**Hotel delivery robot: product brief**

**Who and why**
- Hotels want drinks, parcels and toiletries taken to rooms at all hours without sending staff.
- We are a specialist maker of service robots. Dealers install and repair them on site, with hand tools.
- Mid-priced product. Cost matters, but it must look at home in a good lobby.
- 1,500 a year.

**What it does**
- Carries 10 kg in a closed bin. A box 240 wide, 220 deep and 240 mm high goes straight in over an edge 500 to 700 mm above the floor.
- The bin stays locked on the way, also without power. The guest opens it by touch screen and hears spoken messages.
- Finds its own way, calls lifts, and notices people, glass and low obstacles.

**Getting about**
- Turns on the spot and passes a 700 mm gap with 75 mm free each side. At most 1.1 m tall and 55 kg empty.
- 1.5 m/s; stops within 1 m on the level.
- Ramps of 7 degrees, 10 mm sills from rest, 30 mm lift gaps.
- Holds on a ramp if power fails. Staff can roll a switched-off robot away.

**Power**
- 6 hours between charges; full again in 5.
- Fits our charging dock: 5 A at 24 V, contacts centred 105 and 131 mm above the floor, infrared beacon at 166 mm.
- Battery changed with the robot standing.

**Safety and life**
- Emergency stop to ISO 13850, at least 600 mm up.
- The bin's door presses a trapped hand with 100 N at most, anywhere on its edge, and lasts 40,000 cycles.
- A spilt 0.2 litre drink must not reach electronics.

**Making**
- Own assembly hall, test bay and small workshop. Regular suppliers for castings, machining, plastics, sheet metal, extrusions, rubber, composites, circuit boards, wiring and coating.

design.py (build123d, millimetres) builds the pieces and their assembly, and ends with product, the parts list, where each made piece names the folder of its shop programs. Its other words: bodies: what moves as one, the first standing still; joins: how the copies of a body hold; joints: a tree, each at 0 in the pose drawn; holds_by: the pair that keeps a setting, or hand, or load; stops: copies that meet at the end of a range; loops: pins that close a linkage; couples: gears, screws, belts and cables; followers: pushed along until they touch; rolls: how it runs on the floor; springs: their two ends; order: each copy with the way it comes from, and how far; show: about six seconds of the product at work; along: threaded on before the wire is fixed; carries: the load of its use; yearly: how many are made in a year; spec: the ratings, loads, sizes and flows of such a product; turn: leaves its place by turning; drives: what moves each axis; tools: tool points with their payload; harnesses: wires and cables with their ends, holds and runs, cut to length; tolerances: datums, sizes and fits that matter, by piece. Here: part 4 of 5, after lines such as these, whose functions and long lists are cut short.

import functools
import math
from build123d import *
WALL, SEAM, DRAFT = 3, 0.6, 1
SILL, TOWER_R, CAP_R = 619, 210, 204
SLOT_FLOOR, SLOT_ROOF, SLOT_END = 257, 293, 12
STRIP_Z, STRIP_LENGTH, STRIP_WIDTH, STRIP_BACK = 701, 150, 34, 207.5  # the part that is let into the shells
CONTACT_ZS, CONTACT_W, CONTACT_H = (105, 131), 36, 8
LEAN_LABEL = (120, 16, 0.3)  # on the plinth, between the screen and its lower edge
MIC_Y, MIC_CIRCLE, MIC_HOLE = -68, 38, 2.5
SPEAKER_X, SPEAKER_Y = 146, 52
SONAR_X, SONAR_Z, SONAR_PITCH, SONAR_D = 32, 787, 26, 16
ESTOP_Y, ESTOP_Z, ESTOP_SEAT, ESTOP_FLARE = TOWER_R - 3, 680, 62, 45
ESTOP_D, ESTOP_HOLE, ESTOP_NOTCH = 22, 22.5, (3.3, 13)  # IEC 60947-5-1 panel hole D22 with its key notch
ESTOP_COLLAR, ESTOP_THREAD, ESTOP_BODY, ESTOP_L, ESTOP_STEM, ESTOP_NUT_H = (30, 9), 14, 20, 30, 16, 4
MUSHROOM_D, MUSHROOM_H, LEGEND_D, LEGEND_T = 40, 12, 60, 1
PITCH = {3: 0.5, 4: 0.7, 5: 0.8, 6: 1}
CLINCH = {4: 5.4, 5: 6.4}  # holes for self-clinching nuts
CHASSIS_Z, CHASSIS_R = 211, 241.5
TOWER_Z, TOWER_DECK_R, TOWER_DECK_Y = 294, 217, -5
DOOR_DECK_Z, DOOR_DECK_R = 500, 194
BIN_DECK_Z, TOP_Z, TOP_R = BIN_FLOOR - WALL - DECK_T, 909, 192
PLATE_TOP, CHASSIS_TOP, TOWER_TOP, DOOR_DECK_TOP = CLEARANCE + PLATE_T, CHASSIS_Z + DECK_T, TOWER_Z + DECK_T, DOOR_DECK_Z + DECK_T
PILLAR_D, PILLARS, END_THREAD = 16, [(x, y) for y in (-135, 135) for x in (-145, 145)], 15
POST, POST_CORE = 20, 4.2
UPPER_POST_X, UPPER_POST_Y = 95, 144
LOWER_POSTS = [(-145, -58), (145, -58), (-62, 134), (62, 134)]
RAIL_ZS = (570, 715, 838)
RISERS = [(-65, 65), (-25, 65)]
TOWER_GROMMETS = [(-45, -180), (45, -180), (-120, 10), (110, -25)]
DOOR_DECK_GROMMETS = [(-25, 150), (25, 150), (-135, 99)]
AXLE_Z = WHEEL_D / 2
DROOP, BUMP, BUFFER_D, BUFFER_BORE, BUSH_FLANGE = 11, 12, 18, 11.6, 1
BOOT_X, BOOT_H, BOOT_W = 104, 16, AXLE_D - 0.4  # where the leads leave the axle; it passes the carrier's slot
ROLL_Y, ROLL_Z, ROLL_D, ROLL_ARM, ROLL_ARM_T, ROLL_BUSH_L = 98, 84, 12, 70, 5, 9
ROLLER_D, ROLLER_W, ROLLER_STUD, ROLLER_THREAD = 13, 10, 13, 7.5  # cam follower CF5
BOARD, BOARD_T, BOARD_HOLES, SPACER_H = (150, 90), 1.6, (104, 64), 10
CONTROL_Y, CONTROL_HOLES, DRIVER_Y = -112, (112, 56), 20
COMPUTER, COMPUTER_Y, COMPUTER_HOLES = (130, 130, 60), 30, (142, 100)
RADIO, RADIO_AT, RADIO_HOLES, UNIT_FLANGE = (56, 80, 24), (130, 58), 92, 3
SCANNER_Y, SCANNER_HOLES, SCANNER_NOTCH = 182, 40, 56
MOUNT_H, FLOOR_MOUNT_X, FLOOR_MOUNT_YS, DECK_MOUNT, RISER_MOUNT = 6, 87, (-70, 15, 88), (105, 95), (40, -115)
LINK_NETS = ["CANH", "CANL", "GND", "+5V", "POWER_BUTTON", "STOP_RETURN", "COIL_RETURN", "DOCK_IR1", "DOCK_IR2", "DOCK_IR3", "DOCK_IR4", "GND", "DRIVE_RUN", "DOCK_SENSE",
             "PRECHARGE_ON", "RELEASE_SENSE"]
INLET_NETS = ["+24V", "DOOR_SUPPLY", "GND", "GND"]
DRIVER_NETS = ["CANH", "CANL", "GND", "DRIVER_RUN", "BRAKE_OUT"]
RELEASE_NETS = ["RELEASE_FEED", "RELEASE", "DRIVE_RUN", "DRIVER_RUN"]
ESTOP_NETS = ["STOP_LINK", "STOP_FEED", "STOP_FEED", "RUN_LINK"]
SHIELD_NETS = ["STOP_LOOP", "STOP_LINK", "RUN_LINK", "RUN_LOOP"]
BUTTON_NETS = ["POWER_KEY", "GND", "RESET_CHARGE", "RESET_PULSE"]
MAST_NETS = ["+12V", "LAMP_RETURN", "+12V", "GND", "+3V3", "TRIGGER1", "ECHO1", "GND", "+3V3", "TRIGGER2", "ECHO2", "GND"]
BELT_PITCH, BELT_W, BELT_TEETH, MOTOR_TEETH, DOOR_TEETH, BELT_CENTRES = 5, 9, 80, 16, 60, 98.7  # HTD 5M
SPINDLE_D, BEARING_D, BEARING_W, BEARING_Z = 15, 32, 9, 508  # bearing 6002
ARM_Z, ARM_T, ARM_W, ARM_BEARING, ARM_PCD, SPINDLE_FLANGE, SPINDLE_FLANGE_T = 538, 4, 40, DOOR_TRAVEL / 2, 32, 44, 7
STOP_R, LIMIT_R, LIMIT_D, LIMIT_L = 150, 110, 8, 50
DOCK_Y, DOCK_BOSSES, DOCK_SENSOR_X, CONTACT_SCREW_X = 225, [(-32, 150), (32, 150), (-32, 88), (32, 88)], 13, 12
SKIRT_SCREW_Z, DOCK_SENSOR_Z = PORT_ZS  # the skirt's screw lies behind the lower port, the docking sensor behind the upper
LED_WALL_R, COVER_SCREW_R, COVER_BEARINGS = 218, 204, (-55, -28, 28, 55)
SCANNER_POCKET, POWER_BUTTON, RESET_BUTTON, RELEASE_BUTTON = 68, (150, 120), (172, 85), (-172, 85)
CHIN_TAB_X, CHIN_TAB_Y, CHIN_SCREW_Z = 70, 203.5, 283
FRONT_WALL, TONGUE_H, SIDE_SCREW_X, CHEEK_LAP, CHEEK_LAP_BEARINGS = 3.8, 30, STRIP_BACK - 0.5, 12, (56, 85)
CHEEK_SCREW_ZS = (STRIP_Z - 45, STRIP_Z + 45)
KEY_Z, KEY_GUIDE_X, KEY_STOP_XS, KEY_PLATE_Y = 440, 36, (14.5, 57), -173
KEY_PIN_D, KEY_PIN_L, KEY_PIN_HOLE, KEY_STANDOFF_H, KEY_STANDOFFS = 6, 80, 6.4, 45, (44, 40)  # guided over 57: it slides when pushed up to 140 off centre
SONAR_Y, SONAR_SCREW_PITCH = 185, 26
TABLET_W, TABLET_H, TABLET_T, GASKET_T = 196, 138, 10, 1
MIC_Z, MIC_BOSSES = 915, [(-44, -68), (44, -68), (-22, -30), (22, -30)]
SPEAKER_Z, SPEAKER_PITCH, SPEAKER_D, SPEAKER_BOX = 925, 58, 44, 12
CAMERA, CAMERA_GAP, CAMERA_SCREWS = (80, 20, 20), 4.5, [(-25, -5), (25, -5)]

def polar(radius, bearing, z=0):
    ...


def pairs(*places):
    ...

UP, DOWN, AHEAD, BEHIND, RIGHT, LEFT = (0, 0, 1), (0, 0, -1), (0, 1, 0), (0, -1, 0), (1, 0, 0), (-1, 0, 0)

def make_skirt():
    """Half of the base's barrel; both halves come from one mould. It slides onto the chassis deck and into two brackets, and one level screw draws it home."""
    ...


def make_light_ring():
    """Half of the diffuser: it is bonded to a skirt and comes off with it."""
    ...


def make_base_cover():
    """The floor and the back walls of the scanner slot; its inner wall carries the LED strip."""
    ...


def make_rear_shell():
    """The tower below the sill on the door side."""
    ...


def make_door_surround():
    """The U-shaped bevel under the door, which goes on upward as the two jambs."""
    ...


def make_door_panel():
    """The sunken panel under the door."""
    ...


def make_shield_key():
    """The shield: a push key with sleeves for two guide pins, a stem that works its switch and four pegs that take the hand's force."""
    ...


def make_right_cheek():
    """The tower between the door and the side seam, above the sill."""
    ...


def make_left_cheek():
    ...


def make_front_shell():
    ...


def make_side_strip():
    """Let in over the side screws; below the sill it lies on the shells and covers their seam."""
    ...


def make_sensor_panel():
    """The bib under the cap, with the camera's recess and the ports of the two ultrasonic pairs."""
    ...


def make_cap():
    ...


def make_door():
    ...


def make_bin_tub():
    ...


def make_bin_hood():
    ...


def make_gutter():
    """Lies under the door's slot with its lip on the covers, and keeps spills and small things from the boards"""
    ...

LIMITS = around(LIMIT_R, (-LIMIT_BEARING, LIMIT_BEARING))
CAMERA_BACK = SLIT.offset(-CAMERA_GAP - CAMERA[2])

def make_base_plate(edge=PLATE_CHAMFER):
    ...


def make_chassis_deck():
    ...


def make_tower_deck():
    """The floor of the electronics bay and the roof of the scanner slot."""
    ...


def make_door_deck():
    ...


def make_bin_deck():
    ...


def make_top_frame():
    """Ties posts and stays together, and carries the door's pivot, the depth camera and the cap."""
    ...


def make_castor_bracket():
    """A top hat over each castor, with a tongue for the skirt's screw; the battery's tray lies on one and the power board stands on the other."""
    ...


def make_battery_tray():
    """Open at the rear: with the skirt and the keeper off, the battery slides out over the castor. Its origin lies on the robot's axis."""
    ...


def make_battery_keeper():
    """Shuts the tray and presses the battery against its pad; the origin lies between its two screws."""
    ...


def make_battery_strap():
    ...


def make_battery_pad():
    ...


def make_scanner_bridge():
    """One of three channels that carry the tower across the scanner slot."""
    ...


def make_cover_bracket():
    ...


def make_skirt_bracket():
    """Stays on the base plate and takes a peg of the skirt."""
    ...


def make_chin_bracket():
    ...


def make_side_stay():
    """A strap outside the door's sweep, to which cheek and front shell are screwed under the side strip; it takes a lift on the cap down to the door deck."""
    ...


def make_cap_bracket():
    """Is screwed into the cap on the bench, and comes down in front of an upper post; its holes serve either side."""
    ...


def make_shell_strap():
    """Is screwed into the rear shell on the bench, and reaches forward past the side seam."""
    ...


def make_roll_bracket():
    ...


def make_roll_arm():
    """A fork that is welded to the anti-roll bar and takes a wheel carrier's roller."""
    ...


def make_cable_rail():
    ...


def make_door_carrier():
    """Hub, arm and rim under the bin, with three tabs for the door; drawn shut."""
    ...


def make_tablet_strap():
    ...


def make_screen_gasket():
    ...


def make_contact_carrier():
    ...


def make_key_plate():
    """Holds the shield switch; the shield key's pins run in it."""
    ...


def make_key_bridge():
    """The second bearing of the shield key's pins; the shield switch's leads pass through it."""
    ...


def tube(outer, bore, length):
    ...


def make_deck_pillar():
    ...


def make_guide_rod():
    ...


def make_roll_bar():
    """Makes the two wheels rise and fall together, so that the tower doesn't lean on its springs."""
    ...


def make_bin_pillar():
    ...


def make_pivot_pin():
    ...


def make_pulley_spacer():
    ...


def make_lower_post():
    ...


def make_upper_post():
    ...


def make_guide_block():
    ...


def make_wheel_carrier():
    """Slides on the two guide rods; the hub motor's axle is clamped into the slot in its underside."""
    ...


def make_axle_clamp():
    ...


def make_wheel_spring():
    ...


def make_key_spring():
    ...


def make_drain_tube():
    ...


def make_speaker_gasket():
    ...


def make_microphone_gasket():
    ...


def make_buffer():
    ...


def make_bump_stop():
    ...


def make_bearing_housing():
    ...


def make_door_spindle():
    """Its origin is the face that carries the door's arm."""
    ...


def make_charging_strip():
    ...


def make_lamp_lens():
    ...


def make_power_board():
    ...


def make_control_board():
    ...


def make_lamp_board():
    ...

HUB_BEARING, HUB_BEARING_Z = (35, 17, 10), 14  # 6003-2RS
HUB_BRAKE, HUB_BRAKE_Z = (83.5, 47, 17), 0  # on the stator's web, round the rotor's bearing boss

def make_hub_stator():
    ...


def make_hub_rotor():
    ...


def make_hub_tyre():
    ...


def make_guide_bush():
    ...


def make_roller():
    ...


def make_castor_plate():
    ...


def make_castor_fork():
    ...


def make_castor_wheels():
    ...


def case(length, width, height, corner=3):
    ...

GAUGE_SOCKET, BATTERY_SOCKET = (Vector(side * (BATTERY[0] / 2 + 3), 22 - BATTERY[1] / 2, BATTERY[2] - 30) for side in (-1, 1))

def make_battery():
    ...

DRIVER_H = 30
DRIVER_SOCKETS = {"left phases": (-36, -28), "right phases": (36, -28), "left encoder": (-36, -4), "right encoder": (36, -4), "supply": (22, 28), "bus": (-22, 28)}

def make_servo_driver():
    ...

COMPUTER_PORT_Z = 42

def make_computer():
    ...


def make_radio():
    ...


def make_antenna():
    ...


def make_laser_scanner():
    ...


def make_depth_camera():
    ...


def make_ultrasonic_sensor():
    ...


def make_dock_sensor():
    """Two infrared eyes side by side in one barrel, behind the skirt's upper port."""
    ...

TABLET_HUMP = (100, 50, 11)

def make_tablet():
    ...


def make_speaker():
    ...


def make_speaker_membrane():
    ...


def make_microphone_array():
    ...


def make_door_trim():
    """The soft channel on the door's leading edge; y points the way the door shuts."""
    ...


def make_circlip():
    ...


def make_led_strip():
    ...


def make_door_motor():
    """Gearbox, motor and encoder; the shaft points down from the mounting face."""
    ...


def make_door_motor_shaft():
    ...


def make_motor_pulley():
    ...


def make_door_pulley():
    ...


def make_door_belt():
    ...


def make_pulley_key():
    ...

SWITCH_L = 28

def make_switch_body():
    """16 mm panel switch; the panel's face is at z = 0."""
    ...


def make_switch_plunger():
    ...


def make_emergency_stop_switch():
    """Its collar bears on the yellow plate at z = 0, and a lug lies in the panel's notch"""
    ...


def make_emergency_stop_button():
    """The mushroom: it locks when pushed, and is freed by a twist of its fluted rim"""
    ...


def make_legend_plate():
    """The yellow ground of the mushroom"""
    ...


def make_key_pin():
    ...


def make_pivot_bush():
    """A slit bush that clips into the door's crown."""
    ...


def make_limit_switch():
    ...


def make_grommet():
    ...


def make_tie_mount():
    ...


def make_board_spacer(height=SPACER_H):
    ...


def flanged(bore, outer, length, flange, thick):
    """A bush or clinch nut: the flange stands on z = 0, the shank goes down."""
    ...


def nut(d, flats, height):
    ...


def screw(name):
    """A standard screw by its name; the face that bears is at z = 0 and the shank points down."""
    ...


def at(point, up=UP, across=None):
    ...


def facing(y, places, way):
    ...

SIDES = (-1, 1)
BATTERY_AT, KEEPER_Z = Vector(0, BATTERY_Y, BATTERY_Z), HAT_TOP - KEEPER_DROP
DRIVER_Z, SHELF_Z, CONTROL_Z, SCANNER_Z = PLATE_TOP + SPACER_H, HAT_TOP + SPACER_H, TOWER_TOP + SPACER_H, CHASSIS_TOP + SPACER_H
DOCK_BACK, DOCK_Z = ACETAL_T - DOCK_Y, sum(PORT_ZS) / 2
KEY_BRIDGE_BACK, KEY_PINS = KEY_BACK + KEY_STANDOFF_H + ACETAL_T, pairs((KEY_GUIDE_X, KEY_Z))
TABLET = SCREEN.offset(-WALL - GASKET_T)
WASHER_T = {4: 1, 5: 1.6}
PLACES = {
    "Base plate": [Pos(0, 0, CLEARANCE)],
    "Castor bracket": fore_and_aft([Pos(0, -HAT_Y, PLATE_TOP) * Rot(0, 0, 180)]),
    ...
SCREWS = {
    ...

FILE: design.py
    "Chin screw": ("ISO7380 M3x6", facing(CHIN_TAB_Y + WALL, pairs((CHIN_TAB_X, CHIN_SCREW_Z)), AHEAD)),
    "Side screw": ("ISO10642 M3x6", [at((side * SIDE_SCREW_X, 0, z), (side, 0, 0)) for z in (STRIP_Z, *CHEEK_SCREW_ZS) for side in SIDES]),
}


def copies(piece, name):
    return [place * piece for place in PLACES[name]]


def screws(name):
    standard, places = SCREWS[name]
    return [place * screw(standard) for place in places]


if __name__ == "__main__":
    assembly = Compound(children=[
        Location() * make_base_cover(),  # Base cover-1
        Location() * make_rear_shell(),  # Rear shell-1
        Location() * make_door_surround(),  # Door surround-1
        Location() * make_door_panel(),  # Door panel-1
        Location() * make_shield_key(),  # Shield key-1
        Location() * make_left_cheek(),  # Left cheek-1
        Location() * make_right_cheek(),  # Right cheek-1
        Location() * make_front_shell(),  # Front shell-1
        Location() * make_sensor_panel(),  # Sensor panel-1
        Location() * make_cap(),  # Cap-1
        Location() * make_bin_tub(),  # Bin tub-1
        Location() * make_bin_hood(),  # Bin hood-1
        Location() * make_gutter(),  # Gutter-1
        *copies(make_base_plate(), "Base plate"),  # Base plate
        *copies(make_castor_bracket(), "Castor bracket"),  # Castor bracket
        *copies(flanged(5, CLINCH[5], 0.9, 8.7, 2), "Frame nut"),  # Frame nut
        *copies(make_castor_plate(), "Castor plate"),  # Castor plate
        *copies(make_castor_fork(), "Castor fork"),  # Castor fork
        *copies(make_castor_wheels(), "Castor wheels"),  # Castor wheels
        *copies(make_guide_block(), "Guide block"),  # Guide block
        *copies(make_guide_rod(), "Guide rod"),  # Guide rod
        *copies(make_buffer(), "Buffer"),  # Buffer
        *copies(make_bump_stop(), "Bump stop"),  # Bump stop
        *copies(make_wheel_carrier(), "Wheel carrier"),  # Wheel carrier
        *copies(make_guide_bush(), "Guide bush"),  # Guide bush
        *copies(make_roller(), "Roller"),  # Roller
        *copies(make_roll_bar(), "Roll bar"),  # Roll bar
        *copies(make_roll_arm(), "Roll arm"),  # Roll arm
        *copies(flanged(ROLL_D + 0.06, ROLL_D + 2.08, ROLL_BUSH_L - BUSH_FLANGE, 20, BUSH_FLANGE), "Roll bush"),  # Roll bush
        *copies(make_roll_bracket(), "Roll bracket"),  # Roll bracket
        *copies(make_wheel_spring(), "Wheel spring"),  # Wheel spring
        *copies(make_axle_clamp(), "Axle clamp"),  # Axle clamp
        *copies(make_hub_stator(), "Hub stator"),  # Hub stator
        *copies(make_hub_rotor(), "Hub rotor"),  # Hub rotor
        *copies(make_hub_tyre(), "Hub tyre"),  # Hub tyre
        *copies(tube(*HUB_BRAKE), "Hub brake"),  # Hub brake
        *copies(tube(*HUB_BEARING), "Hub bearing"),  # Hub bearing
        *copies(make_battery_tray(), "Battery tray"),  # Battery tray
        *copies(make_battery(), "Battery"),  # Battery
        *copies(make_battery_pad(), "Battery pad"),  # Battery pad
        *copies(make_battery_strap(), "Battery strap"),  # Battery strap
        *copies(make_battery_keeper(), "Battery keeper"),  # Battery keeper
        *copies(make_tie_mount(), "Tie mount"),  # Tie mount
        *copies(make_board_spacer(), "Board spacer"),  # Board spacer
        *copies(make_power_board(), "Power board"),  # Power board
        *copies(make_servo_driver(), "Servo driver"),  # Servo driver
        *copies(make_deck_pillar(), "Deck pillar"),  # Deck pillar
        *copies(make_chassis_deck(), "Chassis deck"),  # Chassis deck
        *copies(make_grommet(), "Grommet"),  # Grommet
        *copies(make_scanner_bridge(), "Scanner bridge"),  # Scanner bridge
        *copies(make_laser_scanner(), "Laser scanner"),  # Laser scanner
        *copies(make_skirt(), "Skirt"),  # Skirt
        *copies(make_light_ring(), "Light ring"),  # Light ring
        *copies(make_contact_carrier(), "Contact carrier"),  # Contact carrier
        *copies(make_charging_strip(), "Charging strip"),  # Charging strip
        *copies(make_board_spacer(), "Terminal post"),  # Terminal post
        *copies(make_dock_sensor(), "Dock sensor"),  # Dock sensor
        *copies(make_led_strip(), "LED strip"),  # LED strip
        *copies(make_switch_body(), "Power switch"),  # Power switch
        *copies(make_switch_plunger(), "Power button"),  # Power button
        *copies(make_switch_body(), "Reset switch"),  # Reset switch
        *copies(make_switch_plunger(), "Reset button"),  # Reset button
        *copies(make_switch_body(), "Brake release switch"),  # Brake release switch
        *copies(make_switch_plunger(), "Brake release button"),  # Brake release button
        *copies(nut(16, 19, 3), "Switch nut"),  # Switch nut
        *copies(make_tower_deck(), "Tower deck"),  # Tower deck
        *copies(make_lower_post(), "Lower post"),  # Lower post
        *copies(make_cover_bracket(), "Cover bracket"),  # Cover bracket
        *copies(make_skirt_bracket(), "Skirt bracket"),  # Skirt bracket
        *copies(make_shell_strap(), "Shell strap"),  # Shell strap
        *copies(make_chin_bracket(), "Chin bracket"),  # Chin bracket
        *copies(make_computer(), "Computer"),  # Computer
        *copies(make_radio(), "Radio"),  # Radio
        *copies(make_antenna(), "Antenna"),  # Antenna
        *copies(make_control_board(), "Control board"),  # Control board
        *copies(make_door_deck(), "Door deck"),  # Door deck
        *copies(make_bearing_housing(), "Bearing housing"),  # Bearing housing
        *copies(tube(BEARING_D, 20.5, BEARING_W), "Spindle bearing outer"),  # Spindle bearing outer
        *copies(tube(20.4, SPINDLE_D, BEARING_W), "Spindle bearing inner"),  # Spindle bearing inner
        *copies(make_circlip(), "Bearing circlip"),  # Bearing circlip
        *copies(make_door_spindle(), "Door spindle"),  # Door spindle
        *copies(make_pulley_spacer(), "Pulley spacer"),  # Pulley spacer
        *copies(make_pulley_key(), "Pulley key"),  # Pulley key
        *copies(make_door_pulley(), "Door pulley"),  # Door pulley
        *copies(tube(20, 5.3, WASHER_T[5]), "Pulley washer"),  # Pulley washer
        *copies(make_door_motor(), "Door motor"),  # Door motor
        *copies(make_door_motor_shaft(), "Door motor shaft"),  # Door motor shaft
        *copies(make_motor_pulley(), "Motor pulley"),  # Motor pulley
        *copies(make_door_belt(), "Door belt"),  # Door belt
        *copies(make_door_carrier(), "Door carrier"),  # Door carrier
        *copies(make_limit_switch(), "Limit switch"),  # Limit switch
        *copies(nut(8, 13, 4), "Limit switch nut"),  # Limit switch nut
        *copies(make_drain_tube(), "Drain tube"),  # Drain tube
        *copies(make_bin_pillar(), "Bin pillar"),  # Bin pillar
        *copies(make_bin_deck(), "Bin deck"),  # Bin deck
        *copies(flanged(4, CLINCH[4], 0.9, 7.9, 2), "Clinch nut"),  # Clinch nut
        *copies(make_upper_post(), "Upper post"),  # Upper post
        *copies(make_cable_rail(), "Cable rail"),  # Cable rail
        *copies(make_ultrasonic_sensor(), "Ultrasonic sensor"),  # Ultrasonic sensor
        *copies(make_lamp_lens(), "Lamp lens"),  # Lamp lens
        *copies(make_lamp_board(), "Lamp board"),  # Lamp board
        *copies(make_door(), "Door"),  # Door
        *copies(make_door_trim(), "Door trim"),  # Door trim
        *copies(make_pivot_bush(), "Pivot bush"),  # Pivot bush
        *copies(make_pivot_pin(), "Pivot pin"),  # Pivot pin
        *copies(make_side_stay(), "Side stay"),  # Side stay
        *copies(make_top_frame(), "Top frame"),  # Top frame
        *copies(make_cap_bracket(), "Cap bracket"),  # Cap bracket
        *copies(make_depth_camera(), "Depth camera"),  # Depth camera
        *copies(make_screen_gasket(), "Screen gasket"),  # Screen gasket
        *copies(case(*LEAN_LABEL), "Lean label"),  # Lean label
        *copies(make_tablet(), "Tablet"),  # Tablet
        *copies(make_tablet_strap(), "Tablet strap"),  # Tablet strap
        *copies(make_speaker(), "Speaker"),  # Speaker
        *copies(make_speaker_gasket(), "Speaker gasket"),  # Speaker gasket
        *copies(make_speaker_membrane(), "Speaker membrane"),  # Speaker membrane
        *copies(make_microphone_array(), "Microphone array"),  # Microphone array
        *copies(make_microphone_gasket(), "Microphone gasket"),  # Microphone gasket
        *copies(make_key_plate(), "Key plate"),  # Key plate
        *copies(make_key_spring(), "Key spring"),  # Key spring
        *copies(make_key_pin(), "Key pin"),  # Key pin
        *copies(make_board_spacer(KEY_STANDOFF_H), "Key standoff"),  # Key standoff
        *copies(make_key_bridge(), "Key bridge"),  # Key bridge
        *copies(tube(12, 4.3, WASHER_T[4]), "Key washer"),  # Key washer
        *copies(make_switch_body(), "Shield switch"),  # Shield switch
        *copies(make_switch_plunger(), "Shield plunger"),  # Shield plunger
        *copies(make_emergency_stop_switch(), "Emergency stop switch"),  # Emergency stop switch
        *copies(make_emergency_stop_button(), "Emergency stop button"),  # Emergency stop button
        *copies(make_legend_plate(), "Legend plate"),  # Legend plate
        *copies(nut(ESTOP_D, 30, ESTOP_NUT_H), "Panel nut"),  # Panel nut
        *copies(make_side_strip(), "Side strip"),  # Side strip
        *screws("Castor screw"),  # Castor screw, thread lock
        *screws("Castor bracket screw"),  # Castor bracket screw, thread lock
        *screws("Rod foot screw"),  # Rod foot screw, thread lock
        *screws("Pillar foot screw"),  # Pillar foot screw, thread lock
        *screws("Clamp screw"),  # Clamp screw, thread lock
        *screws("Roll bracket screw"),  # Roll bracket screw, thread lock
        *screws("Battery strap screw"),  # Battery strap screw, thread lock
        *screws("Tray screw"),  # Tray screw, nylon patch
        *screws("Keeper screw"),  # Keeper screw, nylon patch
        *screws("Board screw"),  # Board screw, nylon patch
        *screws("Rod head screw"),  # Rod head screw, thread lock
        *screws("Pillar head screw"),  # Pillar head screw, thread lock
        *screws("Bridge screw"),  # Bridge screw, thread lock
        *screws("Contact screw"),  # Contact screw, nylon patch
        *screws("Terminal screw"),  # Terminal screw, nylon patch
        *screws("Contact carrier screw"),  # Contact carrier screw
        *screws("Dock sensor screw"),  # Dock sensor screw
        *screws("Skirt bracket screw"),  # Skirt bracket screw, thread lock
        *screws("Skirt screw"),  # Skirt screw, nylon patch
        *screws("Base cover screw"),  # Base cover screw, nylon patch
        *screws("Post screw"),  # Post screw, thread lock
        *screws("Bracket screw"),  # Bracket screw, thread lock
        *screws("Unit screw"),  # Unit screw, thread lock
        *screws("Housing screw"),  # Housing screw, thread lock
        *screws("Pulley screw"),  # Pulley screw, thread lock
        *screws("Motor screw"),  # Motor screw, thread lock
        *screws("Pulley set screw"),  # Pulley set screw, thread lock
        *screws("Arm screw"),  # Arm screw, thread lock
        *screws("Bin pillar screw"),  # Bin pillar screw, thread lock
        *screws("Bin deck screw"),  # Bin deck screw, nylon patch
        *screws("Rail screw"),  # Rail screw, thread lock
        *screws("Sonar screw"),  # Sonar screw
        *screws("Sensor panel screw"),  # Sensor panel screw, nylon patch
        *screws("Bin screw"),  # Bin screw, nylon patch
        *screws("Lamp screw"),  # Lamp screw
        *screws("Hood screw"),  # Hood screw
        *screws("Door screw"),  # Door screw, nylon patch
        *screws("Stay screw"),  # Stay screw, thread lock
        *screws("Pivot screw"),  # Pivot screw, nylon patch
        *screws("Camera screw"),  # Camera screw, nylon patch
        *screws("Strap screw"),  # Strap screw
        *screws("Audio screw"),  # Audio screw
        *screws("Cap screw"),  # Cap screw
        *screws("Cap bracket screw"),  # Cap bracket screw, nylon patch
        *screws("Cap side screw"),  # Cap side screw, nylon patch
        *screws("Key bridge screw"),  # Key bridge screw, nylon patch
        *screws("Key screw"),  # Key screw, nylon patch
        *screws("Key plate screw"),  # Key plate screw
        *screws("Rear shell screw"),  # Rear shell screw
        *screws("Shell strap screw"),  # Shell strap screw, nylon patch
        *screws("Chin screw"),  # Chin screw, nylon patch
        *screws("Side screw"),  # Side screw, nylon patch
    ])

# ---------------------------------------------------------------- the product


def title(name):
    """Machine screws are locked: with a nylon patch next to plastics and where covers come off, else with thread lock. Thread-forming screws lock themselves."""
    if name not in SCREWS or SCREWS[name][0].startswith("TAPPING"):
        return name
    patched = ("Board", "Contact", "Terminal", "Skirt", "Base cover", "Sensor panel", "Bin deck", "Bin", "Door", "Pivot", "Camera", "Chin", "Side", "Cap bracket", "Cap side",
               "Key bridge", "Key", "Shell strap", "Tray", "Keeper")
    return f"{name}, {'nylon patch' if name.removesuffix(' screw') in patched else 'thread lock'}"


def one(name, k):
    return f"{title(name)}-{k}"


def of(name, first=1, last=None):
    """The names of a piece's copies."""
    count = len(SCREWS[name][1]) if name in SCREWS else len(PLACES.get(name, [None]))
    return [one(name, k) for k in range(first, (last or count) + 1)]


def put(what, way=UP, travel=60):
    return {"put": [what] if isinstance(what, str) else what, "from": list(way), "travel": travel}


def drive(name, first=1, last=None):
    """Steps that run screws in along their own axes."""
    standard, places = SCREWS[name]
    ways = {}
    for copy, place in zip(of(name, first, last), places[first - 1:]):
        ways.setdefault(tuple(round(v, 4) + 0 for v in Plane(place).z_dir), []).append(copy)
    return [put(batch, way, float(standard.split("x")[-1]) + 2) for way, batch in ways.items()]


def group(name, steps, way=UP, travel=100):
    return [{"group": name, "steps": steps}, put(f"@{name}", way, travel)]


def start(*what):
    return {"put": list(what)}


def thread(d, a, b, male=False, pitch=None):
    return {"male": male, "d": d, "pitch": pitch or PITCH[d], "from": list(a), "to": list(b)}


def made(material, finish, *names):
    return {name: {"folder": name.lower().replace(" ", "_"), "material": material, "finish": finish} for name in names}


def bought(what, material, finish, grams, **more):
    return {"bought": what, "material": material, "finish": finish, "grams": grams, **more}


def standoff(height, grams):
    return bought(f"hexagon standoff M3 x {height}, male and female", "brass", "brass", grams, threads=[thread(3, (0, 0, 0), (0, 0, -5), True), thread(3, (0, 0, height), (0, 0, height - 7))])


def castor_steps(k):
    return group(f"castor {k}", [start(f"Castor bracket-{k}"), put(of("Frame nut", 4 * k - 3, 4 * k)), put([f"Castor plate-{k}", f"Castor fork-{k}", f"Castor wheels-{k}"], DOWN),
                                 {"put": of("Castor screw", 4 * k - 3, 4 * k - 2), "path": [[0, 0, -8.6], [0, -80, 0]]}, *drive("Castor screw", 4 * k - 1, 4 * k)], (BEHIND, AHEAD)[k - 1])


def wheel_steps(k):
    motor = [f"Hub stator-{k}", f"Hub rotor-{k}", f"Hub tyre-{k}", f"Hub brake-{k}", *of("Hub bearing", 2 * k - 1, 2 * k)]
    return group(f"wheel unit {k}", [start(f"Wheel carrier-{k}"), put(of("Guide bush", 2 * k - 1, 2 * k), DOWN), put(f"Roller-{k}", (RIGHT, LEFT)[k - 1], 15), put(motor, DOWN),
                                     put(f"Axle clamp-{k}", DOWN), *drive("Clamp screw", 2 * k - 1, 2 * k)], UP, 220)


def roll_bar_steps():
    """The forks go onto the rollers from the front."""
    return [*({"group": f"roll bracket {k}", "steps": [start(f"Roll bracket-{k}"), put(f"Roll bush-{k}", way)]} for k, way in ((1, RIGHT), (2, LEFT))),
            {"group": "anti-roll bar", "steps": [start("Roll bar-1"), put("Roll arm-1", LEFT), put("Roll arm-2", RIGHT), put("@roll bracket 1", LEFT), put("@roll bracket 2", RIGHT)]},
            {"put": ["@anti-roll bar"], "path": [[0, 20, 0], [0, 0, 200]]}, *drive("Roll bracket screw")]


def skirt_steps(k, inward, outward):
    two = (2 * k - 1, 2 * k)
    contacts = [start(f"Contact carrier-{k}"), put(of("Charging strip", *two), outward), *drive("Contact screw", *two), put(of("Terminal post", *two), inward),
                put(f"Dock sensor-{k}", inward), *drive("Dock sensor screw", *two)]
    return [{"group": f"contacts {k}", "steps": contacts},
            *group(f"skirt {k}", [start(f"Skirt-{k}"), put(f"Light ring-{k}"), put(f"@contacts {k}", inward), *drive("Contact carrier screw", 4 * k - 3, 4 * k),
                                  *drive("Terminal screw", *two)], outward, 260)]


def battery_bay_steps():
    return [*group("battery tray", [start("Battery tray-1"), put("Battery pad-2", BEHIND, 20)], UP, 200), *drive("Tray screw"),
            *group("battery strap", [start("Battery strap-1"), put("Battery pad-1", DOWN, 190)], UP, 200), *drive("Battery strap screw")]


def bridge_nuts(k):
    return of("Frame nut", 2 * k + 7, 2 * k + 8), of("Frame nut", 2 * k + 13, 2 * k + 14)


def bridge_steps(k):
    lower, upper = bridge_nuts(k)
    return {"group": f"bridge {k}", "steps": [start(f"Scanner bridge-{k}"), put(lower, UP, 20), put(upper, DOWN, 20)]}


WHITE, BLUE, BLACK = "white plastic", "#c8d8f8 plastic", "black plastic"
STEEL, ALUMINIUM = "mild steel S235", "aluminium 6061-T6"
HUB_MOTOR = "hub servo motor 6.5 inch, 24 V 150 W, 5 N m, 12 N m peak, 200 rpm, with spring-applied brake 5 N m, 4096-line encoder, Hall sensors and tyre"
CASTOR = "twin-wheel swivel castor 75, plate 60 x 60, ball race, 50 kg"
WORM_MOTOR = "worm gear motor 24 V 30 rpm, 1.8 N m, 58 x 40, long shaft 8 mm, with Hall encoder and suppression capacitors"
STOP = "emergency stop switch 22 mm, IEC 60947-5-5, red mushroom 40, push to lock at 22 N, twist to release, 2 NC direct opening, 24 V 3 A, 100,000 operations, with leads"
HALT = "push switch 16 mm, spring return, 2 NC direct opening, 24 V 3 A, with leads"  # freeing it or the mushroom starts nothing: that takes the reset button
POWER = "power push switch 16 mm, spring return, 1 NO, 24 V 3 A, with leads"
RESET = "reset push switch 16 mm, spring return, 1 NO, 24 V 3 A, with leads"
RELEASE = "brake release push switch 16 mm, latching, 1 NO and 1 NC, 24 V 3 A, with leads"
ROUTER = "4G, Wi-Fi and lift radio router 12 V 4 W with three antennas"
HANDS, ENDS = ((1, "left", -1), (2, "right", 1)), ((1, "rear", -1), (2, "front", 1))


LABELLED = "plug and socket carry the same label"


def socket(board, ref, **more):
    return {"board": f"{board} board-1", "ref": ref, **more}


def end(copy, by, point, out, row=None, **more):
    row = row or (AHEAD if abs(Vector(out).X) > 0.9 else RIGHT)
    return {"on": copy, "by": by, **{key: [round(v, 3) for v in value] for key, value in (("at", point), ("out", out), ("row", row))}, **more}


def tie(copy, point, along):
    return {"tie": copy, "at": list(point), "along": list(along)}


def wires(a, b, size, amps, nets, first=1):
    """Pin for pin from one end to the other; the pins of the first end may start further on."""
    colours = iter(["yellow", "green", "white", "blue", "orange", "violet", "grey", "brown", "pink", "white-blue", "white-green", "white-orange", "white-brown"])
    return [[net, f"{a}.{first + k}", f"{b}.{k + 1}", f"{size} {'black' if net == 'GND' else 'red' if net[0] == '+' else next(colours)}", amps] for k, net in enumerate(nets)]


def lead(name, after, a, b, via, size, amps, nets, cover=None, **holds):
    """A harness without branches."""
    run = ["a", *via, "b"]
    return {"name": name, "after": after, "ends": {"a": a, "b": b}, "holds": holds, "runs": [{"via": run, "cover": cover} if cover else run], "wires": wires("a", "b", size, amps, nets)}


def patch(name, after, a, b, via, kind, d, amps, **holds):
    """A ready-made cable."""
    return {"name": name, "after": after, "ends": {"a": a, "b": b}, "holds": holds, "runs": [["a", *via, "b"]], "cables": [{"kind": kind, "d": d, "from": "a", "to": "b", "amps": amps}]}


def driver(name, by):
    x, y = DRIVER_SOCKETS[name]
    return end("Servo driver-1", by, (x, y + DRIVER_Y, DRIVER_Z + DRIVER_H), UP, keyed=LABELLED)


def computer(by, out, along):
    point = Vector(0, COMPUTER_Y, TOWER_TOP + COMPUTER_PORT_Z) + Vector(out) * COMPUTER[0] / 2 + Vector(abs(out[1]), abs(out[0])) * along
    return end("Computer-1", by, point, out, keyed="like ports may be swapped")


def tablet(by, x, y, out):
    way = TABLET.x_dir * out[0] + TABLET.y_dir * out[1]
    return end("Tablet-1", by, TABLET.from_local_coords((x, y, -TABLET_T - TABLET_HUMP[2] / 2 - 1)), way, TABLET.y_dir if out[0] else RIGHT, keyed=LABELLED)


def strip_ring(k, side, level):
    return end(one("Terminal screw", 2 * k - 1 + level), "ring M3", (CONTACT_SCREW_X, side * (DOCK_Y - SPACER_H), CONTACT_ZS[level]), RIGHT, (0, -side, 0))


def dock_sensor(k, side):
    return end(f"Dock sensor-{k}", "JST PH 4", (side * 5, -side * (DOCK_BACK + 9), DOCK_SENSOR_Z), (side, 0, 0), UP)


def rail_ties(x):
    return {name: tie(copy, (x, RAIL_TIE_Y, z), UP) for name, copy, z in zip(("low", "middle", "high"), of("Cable rail"), RAIL_ZS)}


def skirt_plug(side, by, out, mates):
    """Half of an inline pair on a rear pillar, where the rear skirt parts from the robot."""
    x, y = PILLARS[side > 0]
    return end(of("Deck pillar")[side > 0], by, (x + side * (PILLAR_D / 2 + 4), y, SKIRT_PLUG_Z), out, AHEAD, mates=mates, after="@skirt 1")


def skirt_tape(side):
    return {"by": "tape", "on": "Skirt-1", "at": [round(v, 1) for v in polar(240.5, side * 20, SKIRT_TAPE_Z)], "along": [round(v, 3) for v in polar(-1, side * 110)]}


def floor_ties(side, across, rise=0, names=("rear", "middle", "front")):
    """The ties on the base plate, on the right for power and on the left for signals."""
    mounts = of("Tie mount", 1, 6)[side > 0::2]
    return {name: tie(copy, (side * (FLOOR_MOUNT_X + across), y, FLOOR_TIE_Z + rise), AHEAD) for name, copy, y in zip(names, mounts, FLOOR_MOUNT_YS)}


def hub_lead(k, side, y):
    return end(f"Hub stator-{k}", "lead", (side * BOOT_X, y, AXLE_Z + BOOT_H), UP)


def charge_wires(k, plug):
    return [[f"DOCK{k}", f"{plug}.1", "plus.1", "AWG18 red", 5], ["GND", f"{plug}.2", "minus.1", "AWG18 black", 5]]


def button_lead(copy, place):
    inward = Vector(LEFT if place[0] > 0 else RIGHT)
    return end(copy, "lead", Vector(*place, SLOT_FLOOR - SWITCH_L + 3) + inward * 7, inward)


def shield_plug(out, mates):
    """Half of an inline pair on a lower post, where the rear cover parts from the robot."""
    x, y = LOWER_POSTS[1]
    return end("Lower post-2", "JST SM 4", (x - POST / 2 - 4, y, SHIELD_PLUG_Z), out, AHEAD, mates=mates, after=REAR_STEP, keyed=LABELLED)


def estop_plug(out, mates):
    """Half of an inline pair on an upper post, where the front cover parts from the robot."""
    return end("Upper post-2", "JST SM 4", (UPPER_POST_X - POST / 2 - 4, UPPER_POST_Y, ESTOP_PLUG_Z), out, AHEAD, mates=mates, after="@front cover", keyed=LABELLED)


SKIRT_PLUG_Z, SKIRT_TAPE_Z = 92, 125
SHIELD_PLUG_Z, ESTOP_PLUG_Z, REAR_STEP = 410, 625, one("Shell strap screw", 4)
FLOOR_TIE_Z, DECK_TIE_Z, RAIL_TIE_Y, MAST_X = PLATE_TOP + MOUNT_H + 3, CHASSIS_TOP + MOUNT_H + 3, UPPER_POST_Y + POST / 2 - 3, DOOR_DECK_GROMMETS[1][0]
HUMP_FRONT, HUMP_BACK = -5, -5 - TABLET_HUMP[1]
BASE_STEP, BAY_STEP, DOOR_STEP = one("Board screw", 8), one("Bridge screw", 12), one("Post screw", 8)
DECK_STEP, HEAD_STEP, CHASSIS_STEP, BATTERY_STEP = one("Board screw", 16), one("Audio screw", 8), one("Pillar head screw", 4), one("Keeper screw", 2)

# Rails: the battery gives 24 V, 30 A, to the power board, and is charged at 5 A through either pair of strips, a diode and a 7.5 A fuse.
#   Its gauge reports charge, current and temperature (Battery gauge); the control board reads the strips' voltage (Link).
#   24 V drive, 25 A fuse, through the 30 A stop relay: servo driver (Drive supply); from it each hub motor, at 19 A peak, with its encoder (motor and encoder leads).
#   The same rail feeds the door motor's bridge, limited to 0.74 A, through a 1.1 A resettable fuse (Link, Door motor). The controller switches the precharge on for half a
#   second before it closes the relay (Link); a 0.14 A resettable fuse guards the resistor. With relay and precharge off, the rail is dead.
#   24 V 0.9 A for the two brakes (brake leads): from the driver's brake output (Base signals), or from ahead of the main switch through a 1.5 A resettable fuse and the
#   release switch (Brake release), whose second contact opens the driver's stop input. The robot switches itself off with 1 Ah left, which frees the brakes for an hour.
#   24 V logic, 5 A fuse, through the main switch: control board (Link). The power button closes that switch (Buttons); the controller holds it closed, and opens it at shutdown.
#   12 V 3 A on the power board: computer (Computer supply), which feeds the depth camera and talks to the tablet, scanner and radio (USB, Ethernet).
#   12 V 3 A on the control board: scanner (Scanner slot), radio (Radio supply), LED strip (Light ring), limit sensors, tablet and bin lamp (Mast).
#   5 V 3 A and 3.3 V 0.8 A on the control board: docking sensors (Link, Base signals, Rear dock sensor), ultrasonic sensors (Mast), door encoder.
#   24 V through a 1.5 A resettable fuse to two stop channels (Stop loop). Each runs through a contact of the emergency stop (Emergency stop) and one of the shield's
#   switch (Shield switch), an ordinary stop on the door side, to a force-guided relay that holds itself. With either switch unplugged the robot stands. The reset button
#   empties a capacitor into their coils (Buttons); it charges only while both switches are free, both relays have dropped and the button is open, so a stuck button resets nothing.
#   One channel feeds the driver's stop input, which brakes at 2 m/s2 (Link, Base signals). The other feeds the stop relay's coil and the precharge (Link), and lets the door shut.
#   A capacitor holds the stop relay for a second, while the driver brakes and the door backs off; then the power drops and the spring brakes close.
#   CAN runs from the computer through the control board and the power board to the battery and the servo driver. Speakers and microphones hang on the tablet.
HARNESSES = [
    lead("Battery lead", BASE_STEP, socket("Power", "J1"), end("Battery-1", "XT60", BATTERY_AT + BATTERY_SOCKET, RIGHT, after=BATTERY_STEP),
         [245, [45, 100, 180], [80, 70, 120], [87, 55, 55], "middle", 87, "rear", 265, [100, -135, 62], [135, -168, 85], [152, -172, 140]], "AWG12 silicone", 18, ["GND", "+BATT"], "braid",
         **floor_ties(1, 3, 2, ("rear", "middle"))),
    lead("Battery gauge", BASE_STEP, socket("Power", "J11"), end("Battery-1", "JST PH 3", BATTERY_AT + GAUGE_SOCKET, LEFT, after=BATTERY_STEP),
         [215, [-30, 92, 138], [-78, 72, 105], [-90, 55, 52], "middle", 87, "rear", 240, [-100, -135, 62], [-125, -168, 85], [-130, -175, 150]], "AWG26", 0.05, LINK_NETS[:3], "twisted",
         **floor_ties(-1, 4, 0, ("rear", "middle"))),
    *(lead(f"{hand.title()} motor lead", BASE_STEP, driver(f"{hand} phases", "MR30"), hub_lead(k, side, -5), [160, [side * 70, -8, 155]], "AWG16 silicone", 8, ["U", "V", "W"], "sleeve")
      for k, hand, side in HANDS),

    *(lead(f"{hand.title()} encoder lead", BASE_STEP, driver(f"{hand} encoder", "JST PHD 8"), hub_lead(k, side, 1.5), [170, [side * 70, 10, 155]], "AWG26 flex", 0.1,
           ["+5V", "GND", "A", "B", "HALL_U", "HALL_V", "HALL_W", "NTC"], "braid") for k, hand, side in HANDS),
    *(lead(f"{hand.title()} brake lead", BASE_STEP, socket("Power", f"J{11 + k}", keyed="like ports may be swapped"), hub_lead(k, side, 6), [200, [side * 85, 60, 172]], "AWG24 flex", 0.45,
           ["BRAKE", "GND"], "sleeve") for k, hand, side in HANDS),
    lead("Drive supply", BASE_STEP, socket("Power", "J4", keyed="its socket is female, the battery's male"), driver("supply", "XT60"), [185, [42, 90, 165]], "AWG12 silicone", 16, ["GND", "+24V_DRIVE"]),
    {"name": "Charge link", "after": BASE_STEP,
     "ends": {"dock": socket("Power", "J3", keyed="like ports may be swapped"), "skirt": skirt_plug(1, "XT30", DOWN, "Rear charge.plug")}, "holds": floor_ties(1, -4),
     "runs": [["dock", 225, [60, 176, 150], [86, 160, 110], [84, 130, 52], "front", 75, "middle", 87, "rear", 195, [84, -125, 46], [108, -156, 44], [148, -152, 44], "skirt"]],
     "wires": [["DOCK2", "dock.1", "skirt.1", "AWG18 red", 5], ["GND", "dock.2", "skirt.2", "AWG18 black", 5]]},
    {"name": "Rear charge", "after": one("Terminal screw", 2),
     "ends": {"plug": skirt_plug(1, "XT30", UP, "Charge link.skirt"), "plus": strip_ring(1, -1, 1), "minus": strip_ring(1, -1, 0)}, "holds": {"tape": skirt_tape(1)},
     "runs": [["plug", 185, [168, -138, 150], [168, -168, 165], [125, -203, 135], "tape"], ["tape", 65, "plus"], ["tape", 70, "minus"]], "wires": charge_wires(2, "plug")},
    {"name": "Base signals", "after": BASE_STEP,
     "ends": {"bus": socket("Power", "J7"), "driver": driver("bus", "JST XH 5")}, "runs": [{"via": ["bus", 170, [-45, 88, 148], "driver"], "cover": "twisted"}],
     "wires": [*wires("bus", "driver", "AWG26", 0.05, DRIVER_NETS[:4]), [DRIVER_NETS[4], "bus.5", "driver.5", "AWG24 orange", 0.9]]},
    lead("Dock sensor link", BASE_STEP, socket("Power", "J9", keyed=LABELLED), skirt_plug(-1, "JST SM 4", DOWN, "Rear dock sensor.a"),
         [175, [-80, 142, 135], [-92, 145, 100], [-85, 125, 50], "front", 75, "middle", 87, "rear", 195, [-84, -125, 46], [-108, -156, 44], [-148, -152, 44]], "AWG26", 0.02,
         ["+5V", "DOCK_IR3", "DOCK_IR4", "GND"], "sleeve", **floor_ties(-1, -3)),
    lead("Rear dock sensor", one("Terminal screw", 2), skirt_plug(-1, "JST SM 4", UP, "Dock sensor link.b"), dock_sensor(1, -1),
         [185, [-168, -138, 150], [-168, -168, 165], [-125, -203, 135], "tape", 100], "AWG26", 0.02, ["+5V", "DOCK_IR3", "DOCK_IR4", "GND"], "sleeve", tape=skirt_tape(-1)),
    {"name": "Front charge", "after": one("Terminal screw", 4),
     "ends": {"dock": socket("Power", "J2", keyed="like ports may be swapped", after="@skirt 2"), "plus": strip_ring(2, 1, 1), "minus": strip_ring(2, 1, 0)},
     "runs": [["dock", 170, [35, 185, 165], [70, 205, 150], "plus"], ["dock", 170, [40, 185, 152], [72, 205, 128], "minus"]], "wires": charge_wires(1, "dock")},
    lead("Front dock sensor", BASE_STEP, socket("Power", "J8", keyed=LABELLED), dock_sensor(2, 1), [170, [-10, 180, 170], [35, 185, 192], [50, 205, 172]], "AWG26", 0.02, ["+5V", "DOCK_IR1", "DOCK_IR2", "GND"]),
    {"name": "Link", "after": CHASSIS_STEP,
     "ends": {"power": socket("Power", "J5"), "signals": socket("Power", "J10"), "inlet": socket("Control", "J1", after=BAY_STEP), "control": socket("Control", "J2", after=BAY_STEP)},
     "holds": {"low": {"at": [RISERS[1][0], 125, 172], "along": BEHIND}, "deck": tie("Tie mount-10", (*RISER_MOUNT, DECK_TIE_Z + 1.5), BEHIND), "high": {"at": [*TOWER_GROMMETS[1], 315], "along": UP}},
     "runs": [["power", 80, "low"], ["signals", 90, "low"], {"via": ["low", 320, [*RISERS[1], CHASSIS_Z], [-12, 25, 250], "deck", 135, "high"], "cover": "braid"},
              ["high", 70, "inlet"], ["high", 75, "control"]],
     "wires": wires("power", "inlet", "AWG20", 2, INLET_NETS) + wires("signals", "control", "AWG26", 0.05, LINK_NETS)},
    lead("Computer supply", CHASSIS_STEP, socket("Power", "J6"), {**computer("pluggable 3.81 2", BEHIND, -45), "after": BAY_STEP},
         [350, [-60, 110, 185], [*RISERS[0], CHASSIS_Z], [-58, 30, 238], "deck", 285, [-41, -178, TOWER_Z], [-45, -130, 350]], "AWG20", 1.3, ["+12V_PC", "GND"], "twisted",
         deck=tie("Tie mount-9", (-RISER_MOUNT[0], RISER_MOUNT[1], DECK_TIE_Z), BEHIND)),
    lead("Brake release", "Switch nut-4", socket("Power", "J14", after=one("Base cover screw", 4)), button_lead("Brake release switch-1", RELEASE_BUTTON),
         [250, [-68, 110, 192], [RISERS[0][0] - 5, RISERS[0][1], CHASSIS_Z], [-100, 68, 240], "tape", 45], "AWG24", 0.9, RELEASE_NETS, "sleeve",
         tape={"by": "tape", "on": "Base cover-1", "at": [-132, 84, SLOT_FLOOR - WALL - 2.5], "along": LEFT}),
    lead("Computer bus", DECK_STEP, socket("Control", "J11"), computer("pluggable 3.81 3", BEHIND, 28), [50], "AWG24", 0.05, LINK_NETS[:3], "twisted"),
    lead("Radio supply", DECK_STEP, socket("Control", "J9"), end("Radio-1", "pluggable 3.81 2", (RADIO_AT[0] + 12, RADIO_AT[1] - RADIO[1] / 2, TOWER_TOP + 14), BEHIND),
         [160, [100, -60, 345]], "AWG20", 0.4, ["+12V", "GND"], "twisted"),
    patch("Radio Ethernet", DECK_STEP, computer("RJ45", AHEAD, 32), end("Radio-1", "RJ45", (RADIO_AT[0] - 16, RADIO_AT[1] + RADIO[1] / 2, TOWER_TOP + 14), AHEAD), [145, [72, 165, 325]],
          "Cat6 slim patch cable", 3.8, 0),
    # The scanner's cables have slack, so that it lifts out through its notch and is unplugged there
    patch("Scanner Ethernet", CHASSIS_STEP, end("Laser scanner-1", "JST GH 4", (-25, SCANNER_Y, SCANNER_Z + 11), LEFT), {**computer("RJ45", LEFT, -20), "after": BAY_STEP},
          [175, [-100, 160, 232], "deck", 185, [*TOWER_GROMMETS[2], TOWER_Z]], "Cat6 slim patch cable", 3.8, 0, deck=tie("Tie mount-7", (-DECK_MOUNT[0], DECK_MOUNT[1], DECK_TIE_Z), BEHIND)),
    lead("Scanner slot", CHASSIS_STEP, socket("Control", "J7", after=BAY_STEP), end("Laser scanner-1", "JST GH 2", (25, SCANNER_Y, SCANNER_Z + 11), RIGHT),
         [300, [92, -95, 348], [*TOWER_GROMMETS[3], TOWER_Z], "deck", 175, [100, 160, 232]], "AWG26", 0.3, ["+12V", "GND"], "braid", deck=tie("Tie mount-8", (*DECK_MOUNT, DECK_TIE_Z), AHEAD)),
    {"name": "Buttons", "after": "Switch nut-3",
     "ends": {"control": socket("Control", "J12", after=BAY_STEP), "power": button_lead("Power switch-1", POWER_BUTTON), "reset": button_lead("Reset switch-1", RESET_BUTTON)},
     "holds": {"tape": {"by": "tape", "on": "Base cover-1", "at": [128, 84, SLOT_FLOOR - WALL - 2.5], "along": AHEAD}},
     "runs": [{"via": ["control", 315, [98, -105, 348], [TOWER_GROMMETS[3][0] + 5, TOWER_GROMMETS[3][1], TOWER_Z], [124, 45, 245], "tape"], "cover": "braid"}, ["tape", 55, "power"], ["tape", 50, "reset"]],
     "wires": wires("control", "power", "AWG24", 0.01, BUTTON_NETS[:2]) + wires("control", "reset", "AWG24", 0.1, BUTTON_NETS[2:], 3)},
    lead("Light ring", BAY_STEP, socket("Control", "J8"), end("LED strip-1", "lead", polar(LED_WALL_R + 1.5, -18, 236), UP, polar(1, 72)), [170, [-58, -160, 335], [-50, -182, TOWER_Z], [-60, -198, 268]],
         "AWG24", 0.5, ["+12V", "RING_DATA", "GND"]),
    *(lead(f"Door {state} sensor", DOOR_STEP, socket("Control", ref, keyed=LABELLED), end(copy, "lead", (*place, ARM_Z - 1.5 - LIMIT_L), DOWN), [180], "AWG24", 0.02,
           ["+12V", f"DOOR_{state.upper()}", "GND"], "sleeve") for state, ref, copy, place in zip(("open", "shut"), ("J4", "J5"), of("Limit switch"), LIMITS)),
    lead("Door motor", DOOR_STEP, socket("Control", "J3"), end("Door motor-1", "JST PH 6", (-104, BELT_CENTRES, DOOR_DECK_TOP + 17), LEFT), [125, "post", 245, [*DOOR_DECK_GROMMETS[2], DOOR_DECK_Z]],
         "AWG24", 0.6, ["DOOR_M1", "DOOR_M2", "+3V3", "GND", "DOOR_A", "DOOR_B"], "braid", post=tie("Lower post-1", (LOWER_POSTS[0][0] + POST / 2 + 3, LOWER_POSTS[0][1], 400), UP)),
    {"name": "Stop loop", "after": DOOR_STEP,
     "ends": {"control": socket("Control", "J6"), "shield": shield_plug(DOWN, "Shield switch.a"), "mushroom": estop_plug(DOWN, "Emergency stop.a")},
     "holds": {"fork": {"at": [50, -92, 362], "along": [0.45, 0.6, 0.66]}, "lower": tie("Lower post-4", (LOWER_POSTS[3][0] - POST / 2 - 3, LOWER_POSTS[3][1] - 7, 445), UP),
               "upper": tie("Upper post-2", (UPPER_POST_X - POST / 2 - 3, UPPER_POST_Y, ESTOP_PLUG_Z - 40), UP)},
     "runs": [{"via": ["control", 55, "fork", 270, [55, -20, 385], [50, 90, 388], "lower", 170, [MAST_X + 6, UPPER_POST_Y, DOOR_DECK_Z], "upper", 29, "mushroom"], "cover": "sleeve"},
              {"via": ["fork", 110, [105, -62, 368], "shield"], "cover": "sleeve"}],
     "wires": [[net, a, b, f"AWG24 {colour}", 0.6] for net, a, b, colour in (
         ("STOP_FEED", "control.2", "mushroom.2", "green"), ("STOP_LINK", "mushroom.1", "shield.2", "orange"), ("STOP_LOOP", "control.1", "shield.1", "yellow"),
         ("STOP_FEED", "control.3", "mushroom.3", "white"), ("RUN_LINK", "mushroom.4", "shield.3", "violet"), ("RUN_LOOP", "control.4", "shield.4", "blue"))]},
    lead("Shield switch", REAR_STEP, shield_plug(UP, "Stop loop.shield"), end("Shield switch-1", "lead", (0, KEY_PLATE_Y + SWITCH_L, KEY_Z), AHEAD),
         [230, [100, -40, 455], [30, -60, 445], [0, KEY_BRIDGE_BACK, KEY_Z]], "AWG24", 0.6, SHIELD_NETS, "sleeve"),
    # The emergency stop's lead has a service loop, so that the front cover is held off while it is plugged
    lead("Emergency stop", "Panel nut-1", estop_plug(UP, "Stop loop.mushroom"), end("Emergency stop switch-1", "lead", (0, ESTOP_Y + LEGEND_T - ESTOP_L, ESTOP_Z), BEHIND),
         [220, [72, 158, 678], [58, 180, 635], [30, 195, 570], "tape", 95, [0, 175, 655]], "AWG24", 0.6, ESTOP_NETS, "sleeve",
         tape={"by": "tape", "on": "Front shell-1", "at": [0, TOWER_R - FRONT_WALL - 2.5, ESTOP_Z - 65], "along": UP}),
    {"name": "Mast", "after": DOOR_STEP,
     "ends": {"control": socket("Control", "J10"), "lamp": socket("Lamp", "J1", after="Hood screw-4"), "tablet": tablet("JST XH 2", MAST_X, HUMP_FRONT, AHEAD),
              **{hand: end(f"Ultrasonic sensor-{k}", "JST PH 4", (side * SONAR_X, SONAR_Y - 7, SONAR_Z), BEHIND, keyed=LABELLED) for k, hand, side in HANDS}},
     "holds": {"post": tie("Lower post-4", (LOWER_POSTS[3][0] - POST / 2 - 3.5, LOWER_POSTS[3][1], 430), UP), **rail_ties(MAST_X)},
     "runs": [{"via": ["control", 290, [0, -20, 375], [30, 90, 378], "post", 150, [*DOOR_DECK_GROMMETS[1], DOOR_DECK_Z], "low", 147, "middle", 125, "high"], "cover": "braid"},
              ["middle", 130, "left"], ["middle", 115, "right"], ["high", 85, [12, 138, 880], "lamp"], {"via": ["high", 165, [MAST_X, 137, TOP_Z], "tablet"], "cover": "braid"}],
     "wires": [*wires("control", "lamp", "AWG26", 0.07, ["+12V", "LAMP_RETURN>GND"]), *wires("control", "tablet", "AWG24", 0.5, MAST_NETS[2:4], 3),
               *wires("control", "left", "AWG26", 0.02, MAST_NETS[4:8], 5), *wires("control", "right", "AWG26", 0.02, MAST_NETS[8:], 9)]},
    *(patch(f"{name} USB", DOOR_STEP, computer("USB-A", AHEAD, x), far, [260, [(x - MAST_X) / 2, RAIL_TIE_Y, DOOR_DECK_Z], "low", 147, "middle", 125, "high", *via], "USB cable", 3.5, amps,
            **rail_ties(x))
      for name, x, far, via, amps in (("Camera", -15, end("Depth camera-1", "USB-C", CAMERA_BACK.from_local_coords((0, CAMERA[1] / 2, CAMERA[2] / 2)), CAMERA_BACK.y_dir, after=one("Post screw", 12)), [55], 0.4),
                                      ("Tablet", -35, tablet("USB-C", -MAST_X, HUMP_FRONT, AHEAD), [160, [-MAST_X, 137, TOP_Z]], 0.1))),
    *(lead(f"{hand.title()} speaker", HEAD_STEP, tablet("JST PH 2", side * TABLET_HUMP[0] / 2, -20, (side, 0, 0)),
           end(f"Speaker-{k}", "lead", (side * (SPEAKER_X - SPEAKER_D / 2), SPEAKER_Y, SPEAKER_Z - 10), (-side, 0, 0)), [85], "AWG26", 0.6, ["SPEAKER_P", "SPEAKER_N"], "twisted") for k, hand, side in HANDS),
    lead("Microphones", HEAD_STEP, tablet("JST PH 4", 0, HUMP_BACK, BEHIND), end("Microphone array-1", "JST PH 4", (0, MIC_Y + 48, MIC_Z + 2.5), AHEAD), [55], "AWG26", 0.1,
         ["+5V", "USB_N", "USB_P", "GND"], "twisted"),
]

product = {
    "name": "Hotel delivery robot",
    "yearly": 1500,
    "pieces": {
        **made("ABS", WHITE, "Skirt", "Base cover", "Door surround", "Sensor panel", "Cap", "Bin tub", "Bin hood"),
        **made("ABS", BLUE, "Rear shell", "Front shell", "Left cheek", "Right cheek", "Door panel", "Shield key"),
        **made("PC", "#1c1820 plastic", "Door", "Side strip"),
        **made("PC", "#18f0d8 plastic", "Light ring"),
        **made("PC", WHITE, "Lamp lens"),
        **made(STEEL, "black paint", "Base plate"),
        **made(STEEL, "zinc steel", "Chassis deck", "Tower deck", "Door deck", "Top frame", "Castor bracket", "Battery tray", "Battery strap", "Battery keeper", "Scanner bridge", "Cover bracket", "Skirt bracket",
               "Chin bracket", "Cap bracket", "Side stay", "Cable rail", "Door carrier", "Tablet strap", "Axle clamp", "Shell strap", "Roll bar", "Roll arm", "Roll bracket"),
        **made("hardened shaft steel", "ground steel", "Guide rod"),
        **made("aluminium 5052-H32", "aluminium", "Bin deck"),
        **made(ALUMINIUM, "aluminium", "Deck pillar", "Bin pillar", "Guide block", "Wheel carrier", "Bearing housing", "Pulley spacer"),
        **made("aluminium 6063-T6", "aluminium", "Lower post", "Upper post"),
        **made("stainless steel 303", "stainless steel", "Door spindle", "Pivot pin"),
        **made("spring steel", "blackened steel", "Wheel spring", "Key spring"),
        **made("rubber NR", "black rubber", "Buffer", "Bump stop"),
        **made("rubber EPDM", "black rubber", "Gutter"),
        **made("PVC", "grey plastic", "Drain tube"),
        **made("foam", "black foam", "Battery pad", "Screen gasket", "Speaker gasket", "Microphone gasket"),
        **made("acetal (POM)", BLACK, "Contact carrier", "Key plate", "Key bridge"),
        **made("brass C360", "nickel", "Charging strip"),
        **made("FR4", "green", "Power board", "Control board", "Lamp board"),
        "Hub stator": bought(HUB_MOTOR, "steel", "steel", 1430),
        "Hub rotor": bought(HUB_MOTOR, "aluminium", "dark grey paint", 1150),
        "Hub tyre": bought(HUB_MOTOR, "rubber", "black rubber", 300),
        "Hub brake": bought(HUB_MOTOR, "steel", "blackened steel", 450),
        "Hub bearing": bought(HUB_MOTOR, "steel", "steel", 39),
        "Castor plate": bought(CASTOR, "steel", "zinc steel", 130),
        "Castor fork": bought(CASTOR, "PA6", "light grey plastic", 70),
        "Castor wheels": bought(CASTOR, "polyurethane", "light grey plastic", 145),
        "Guide bush": bought("linear ball bush 12 x 21 x 57, long, 657 N", "bearing steel", "ground steel", 80),
        "Roller": bought("cam follower CF5, 13 x 9, stud M5, hexagon socket, sealed", "bearing steel", "ground steel", 11, threads=[thread(5, (0, 0, ROLLER_THREAD - ROLLER_STUD), (0, 0, -ROLLER_STUD), True)]),
        "Roll bush": bought("flanged polymer plain bush 12 x 14 x 9", "acetal", "grey plastic", 0.8),
        "Pivot bush": bought("slit polymer clip bush for an 8 mm pin and a 4 mm wall", "acetal", "grey plastic", 0.3),
        "Key pin": bought("dowel pin DIN 7979 6 x 80, tapped M4", "steel", "ground steel", 17, threads=[thread(4, (0, 0, 0), (0, 0, 7))]),
        "Door trim": bought("EPDM edge trim with a sponge nose, for a 3 mm panel, cut 350 long", "rubber EPDM", "black rubber", 12, flexible=True),
        "Battery": bought("LiFePO4 battery pack 24 V 20 Ah with BMS protection, coulomb-counting gauge on CAN, 30 A fuse and thermistor, XT60", "ABS", "#20407a plastic", 5800),
        "Servo driver": bought("two-channel hub servo driver 24 V, 2 x 15 A, 30 A peak, CAN, with a 24 V 2 A brake output and a wired stop input", "aluminium", "black paint", 450),
        "Computer": bought("fanless computer 12 V 15 W, 2 Ethernet, USB, CAN", "aluminium", "dark grey paint", 1100),
        "Radio": bought(ROUTER, "aluminium", "black paint", 160),
        "Antenna": bought(ROUTER, "TPE", BLACK, 10),
        "Laser scanner": bought("laser scanner (lidar) 270 degrees, 10 m, 12 V 3.6 W, Ethernet", "PC", BLACK, 130),  # the slot leaves it about 250 degrees
        "Depth camera": bought("depth camera, USB-C, 5 V 2 W", "aluminium", BLACK, 45, threads=[thread(3, (x, y, 0), (x, y, 7)) for x, y in CAMERA_SCREWS]),
        "Ultrasonic sensor": bought("ultrasonic range sensor pair 40 kHz, 3.3 V", "FR4", BLACK, 9),
        "Dock sensor": bought("infrared docking sensor, two eyes, 5 V", "ABS", "grey plastic", 9),
        "Tablet": bought("8 inch touch screen tablet, open frame, with stereo amplifier, 12 V 6 W", "glass", "#1d4f9c plastic", 420),
        "Speaker": bought("speaker 44 mm in a sealed back box, 4 ohm 3 W, with leads", "ABS", BLACK, 34),
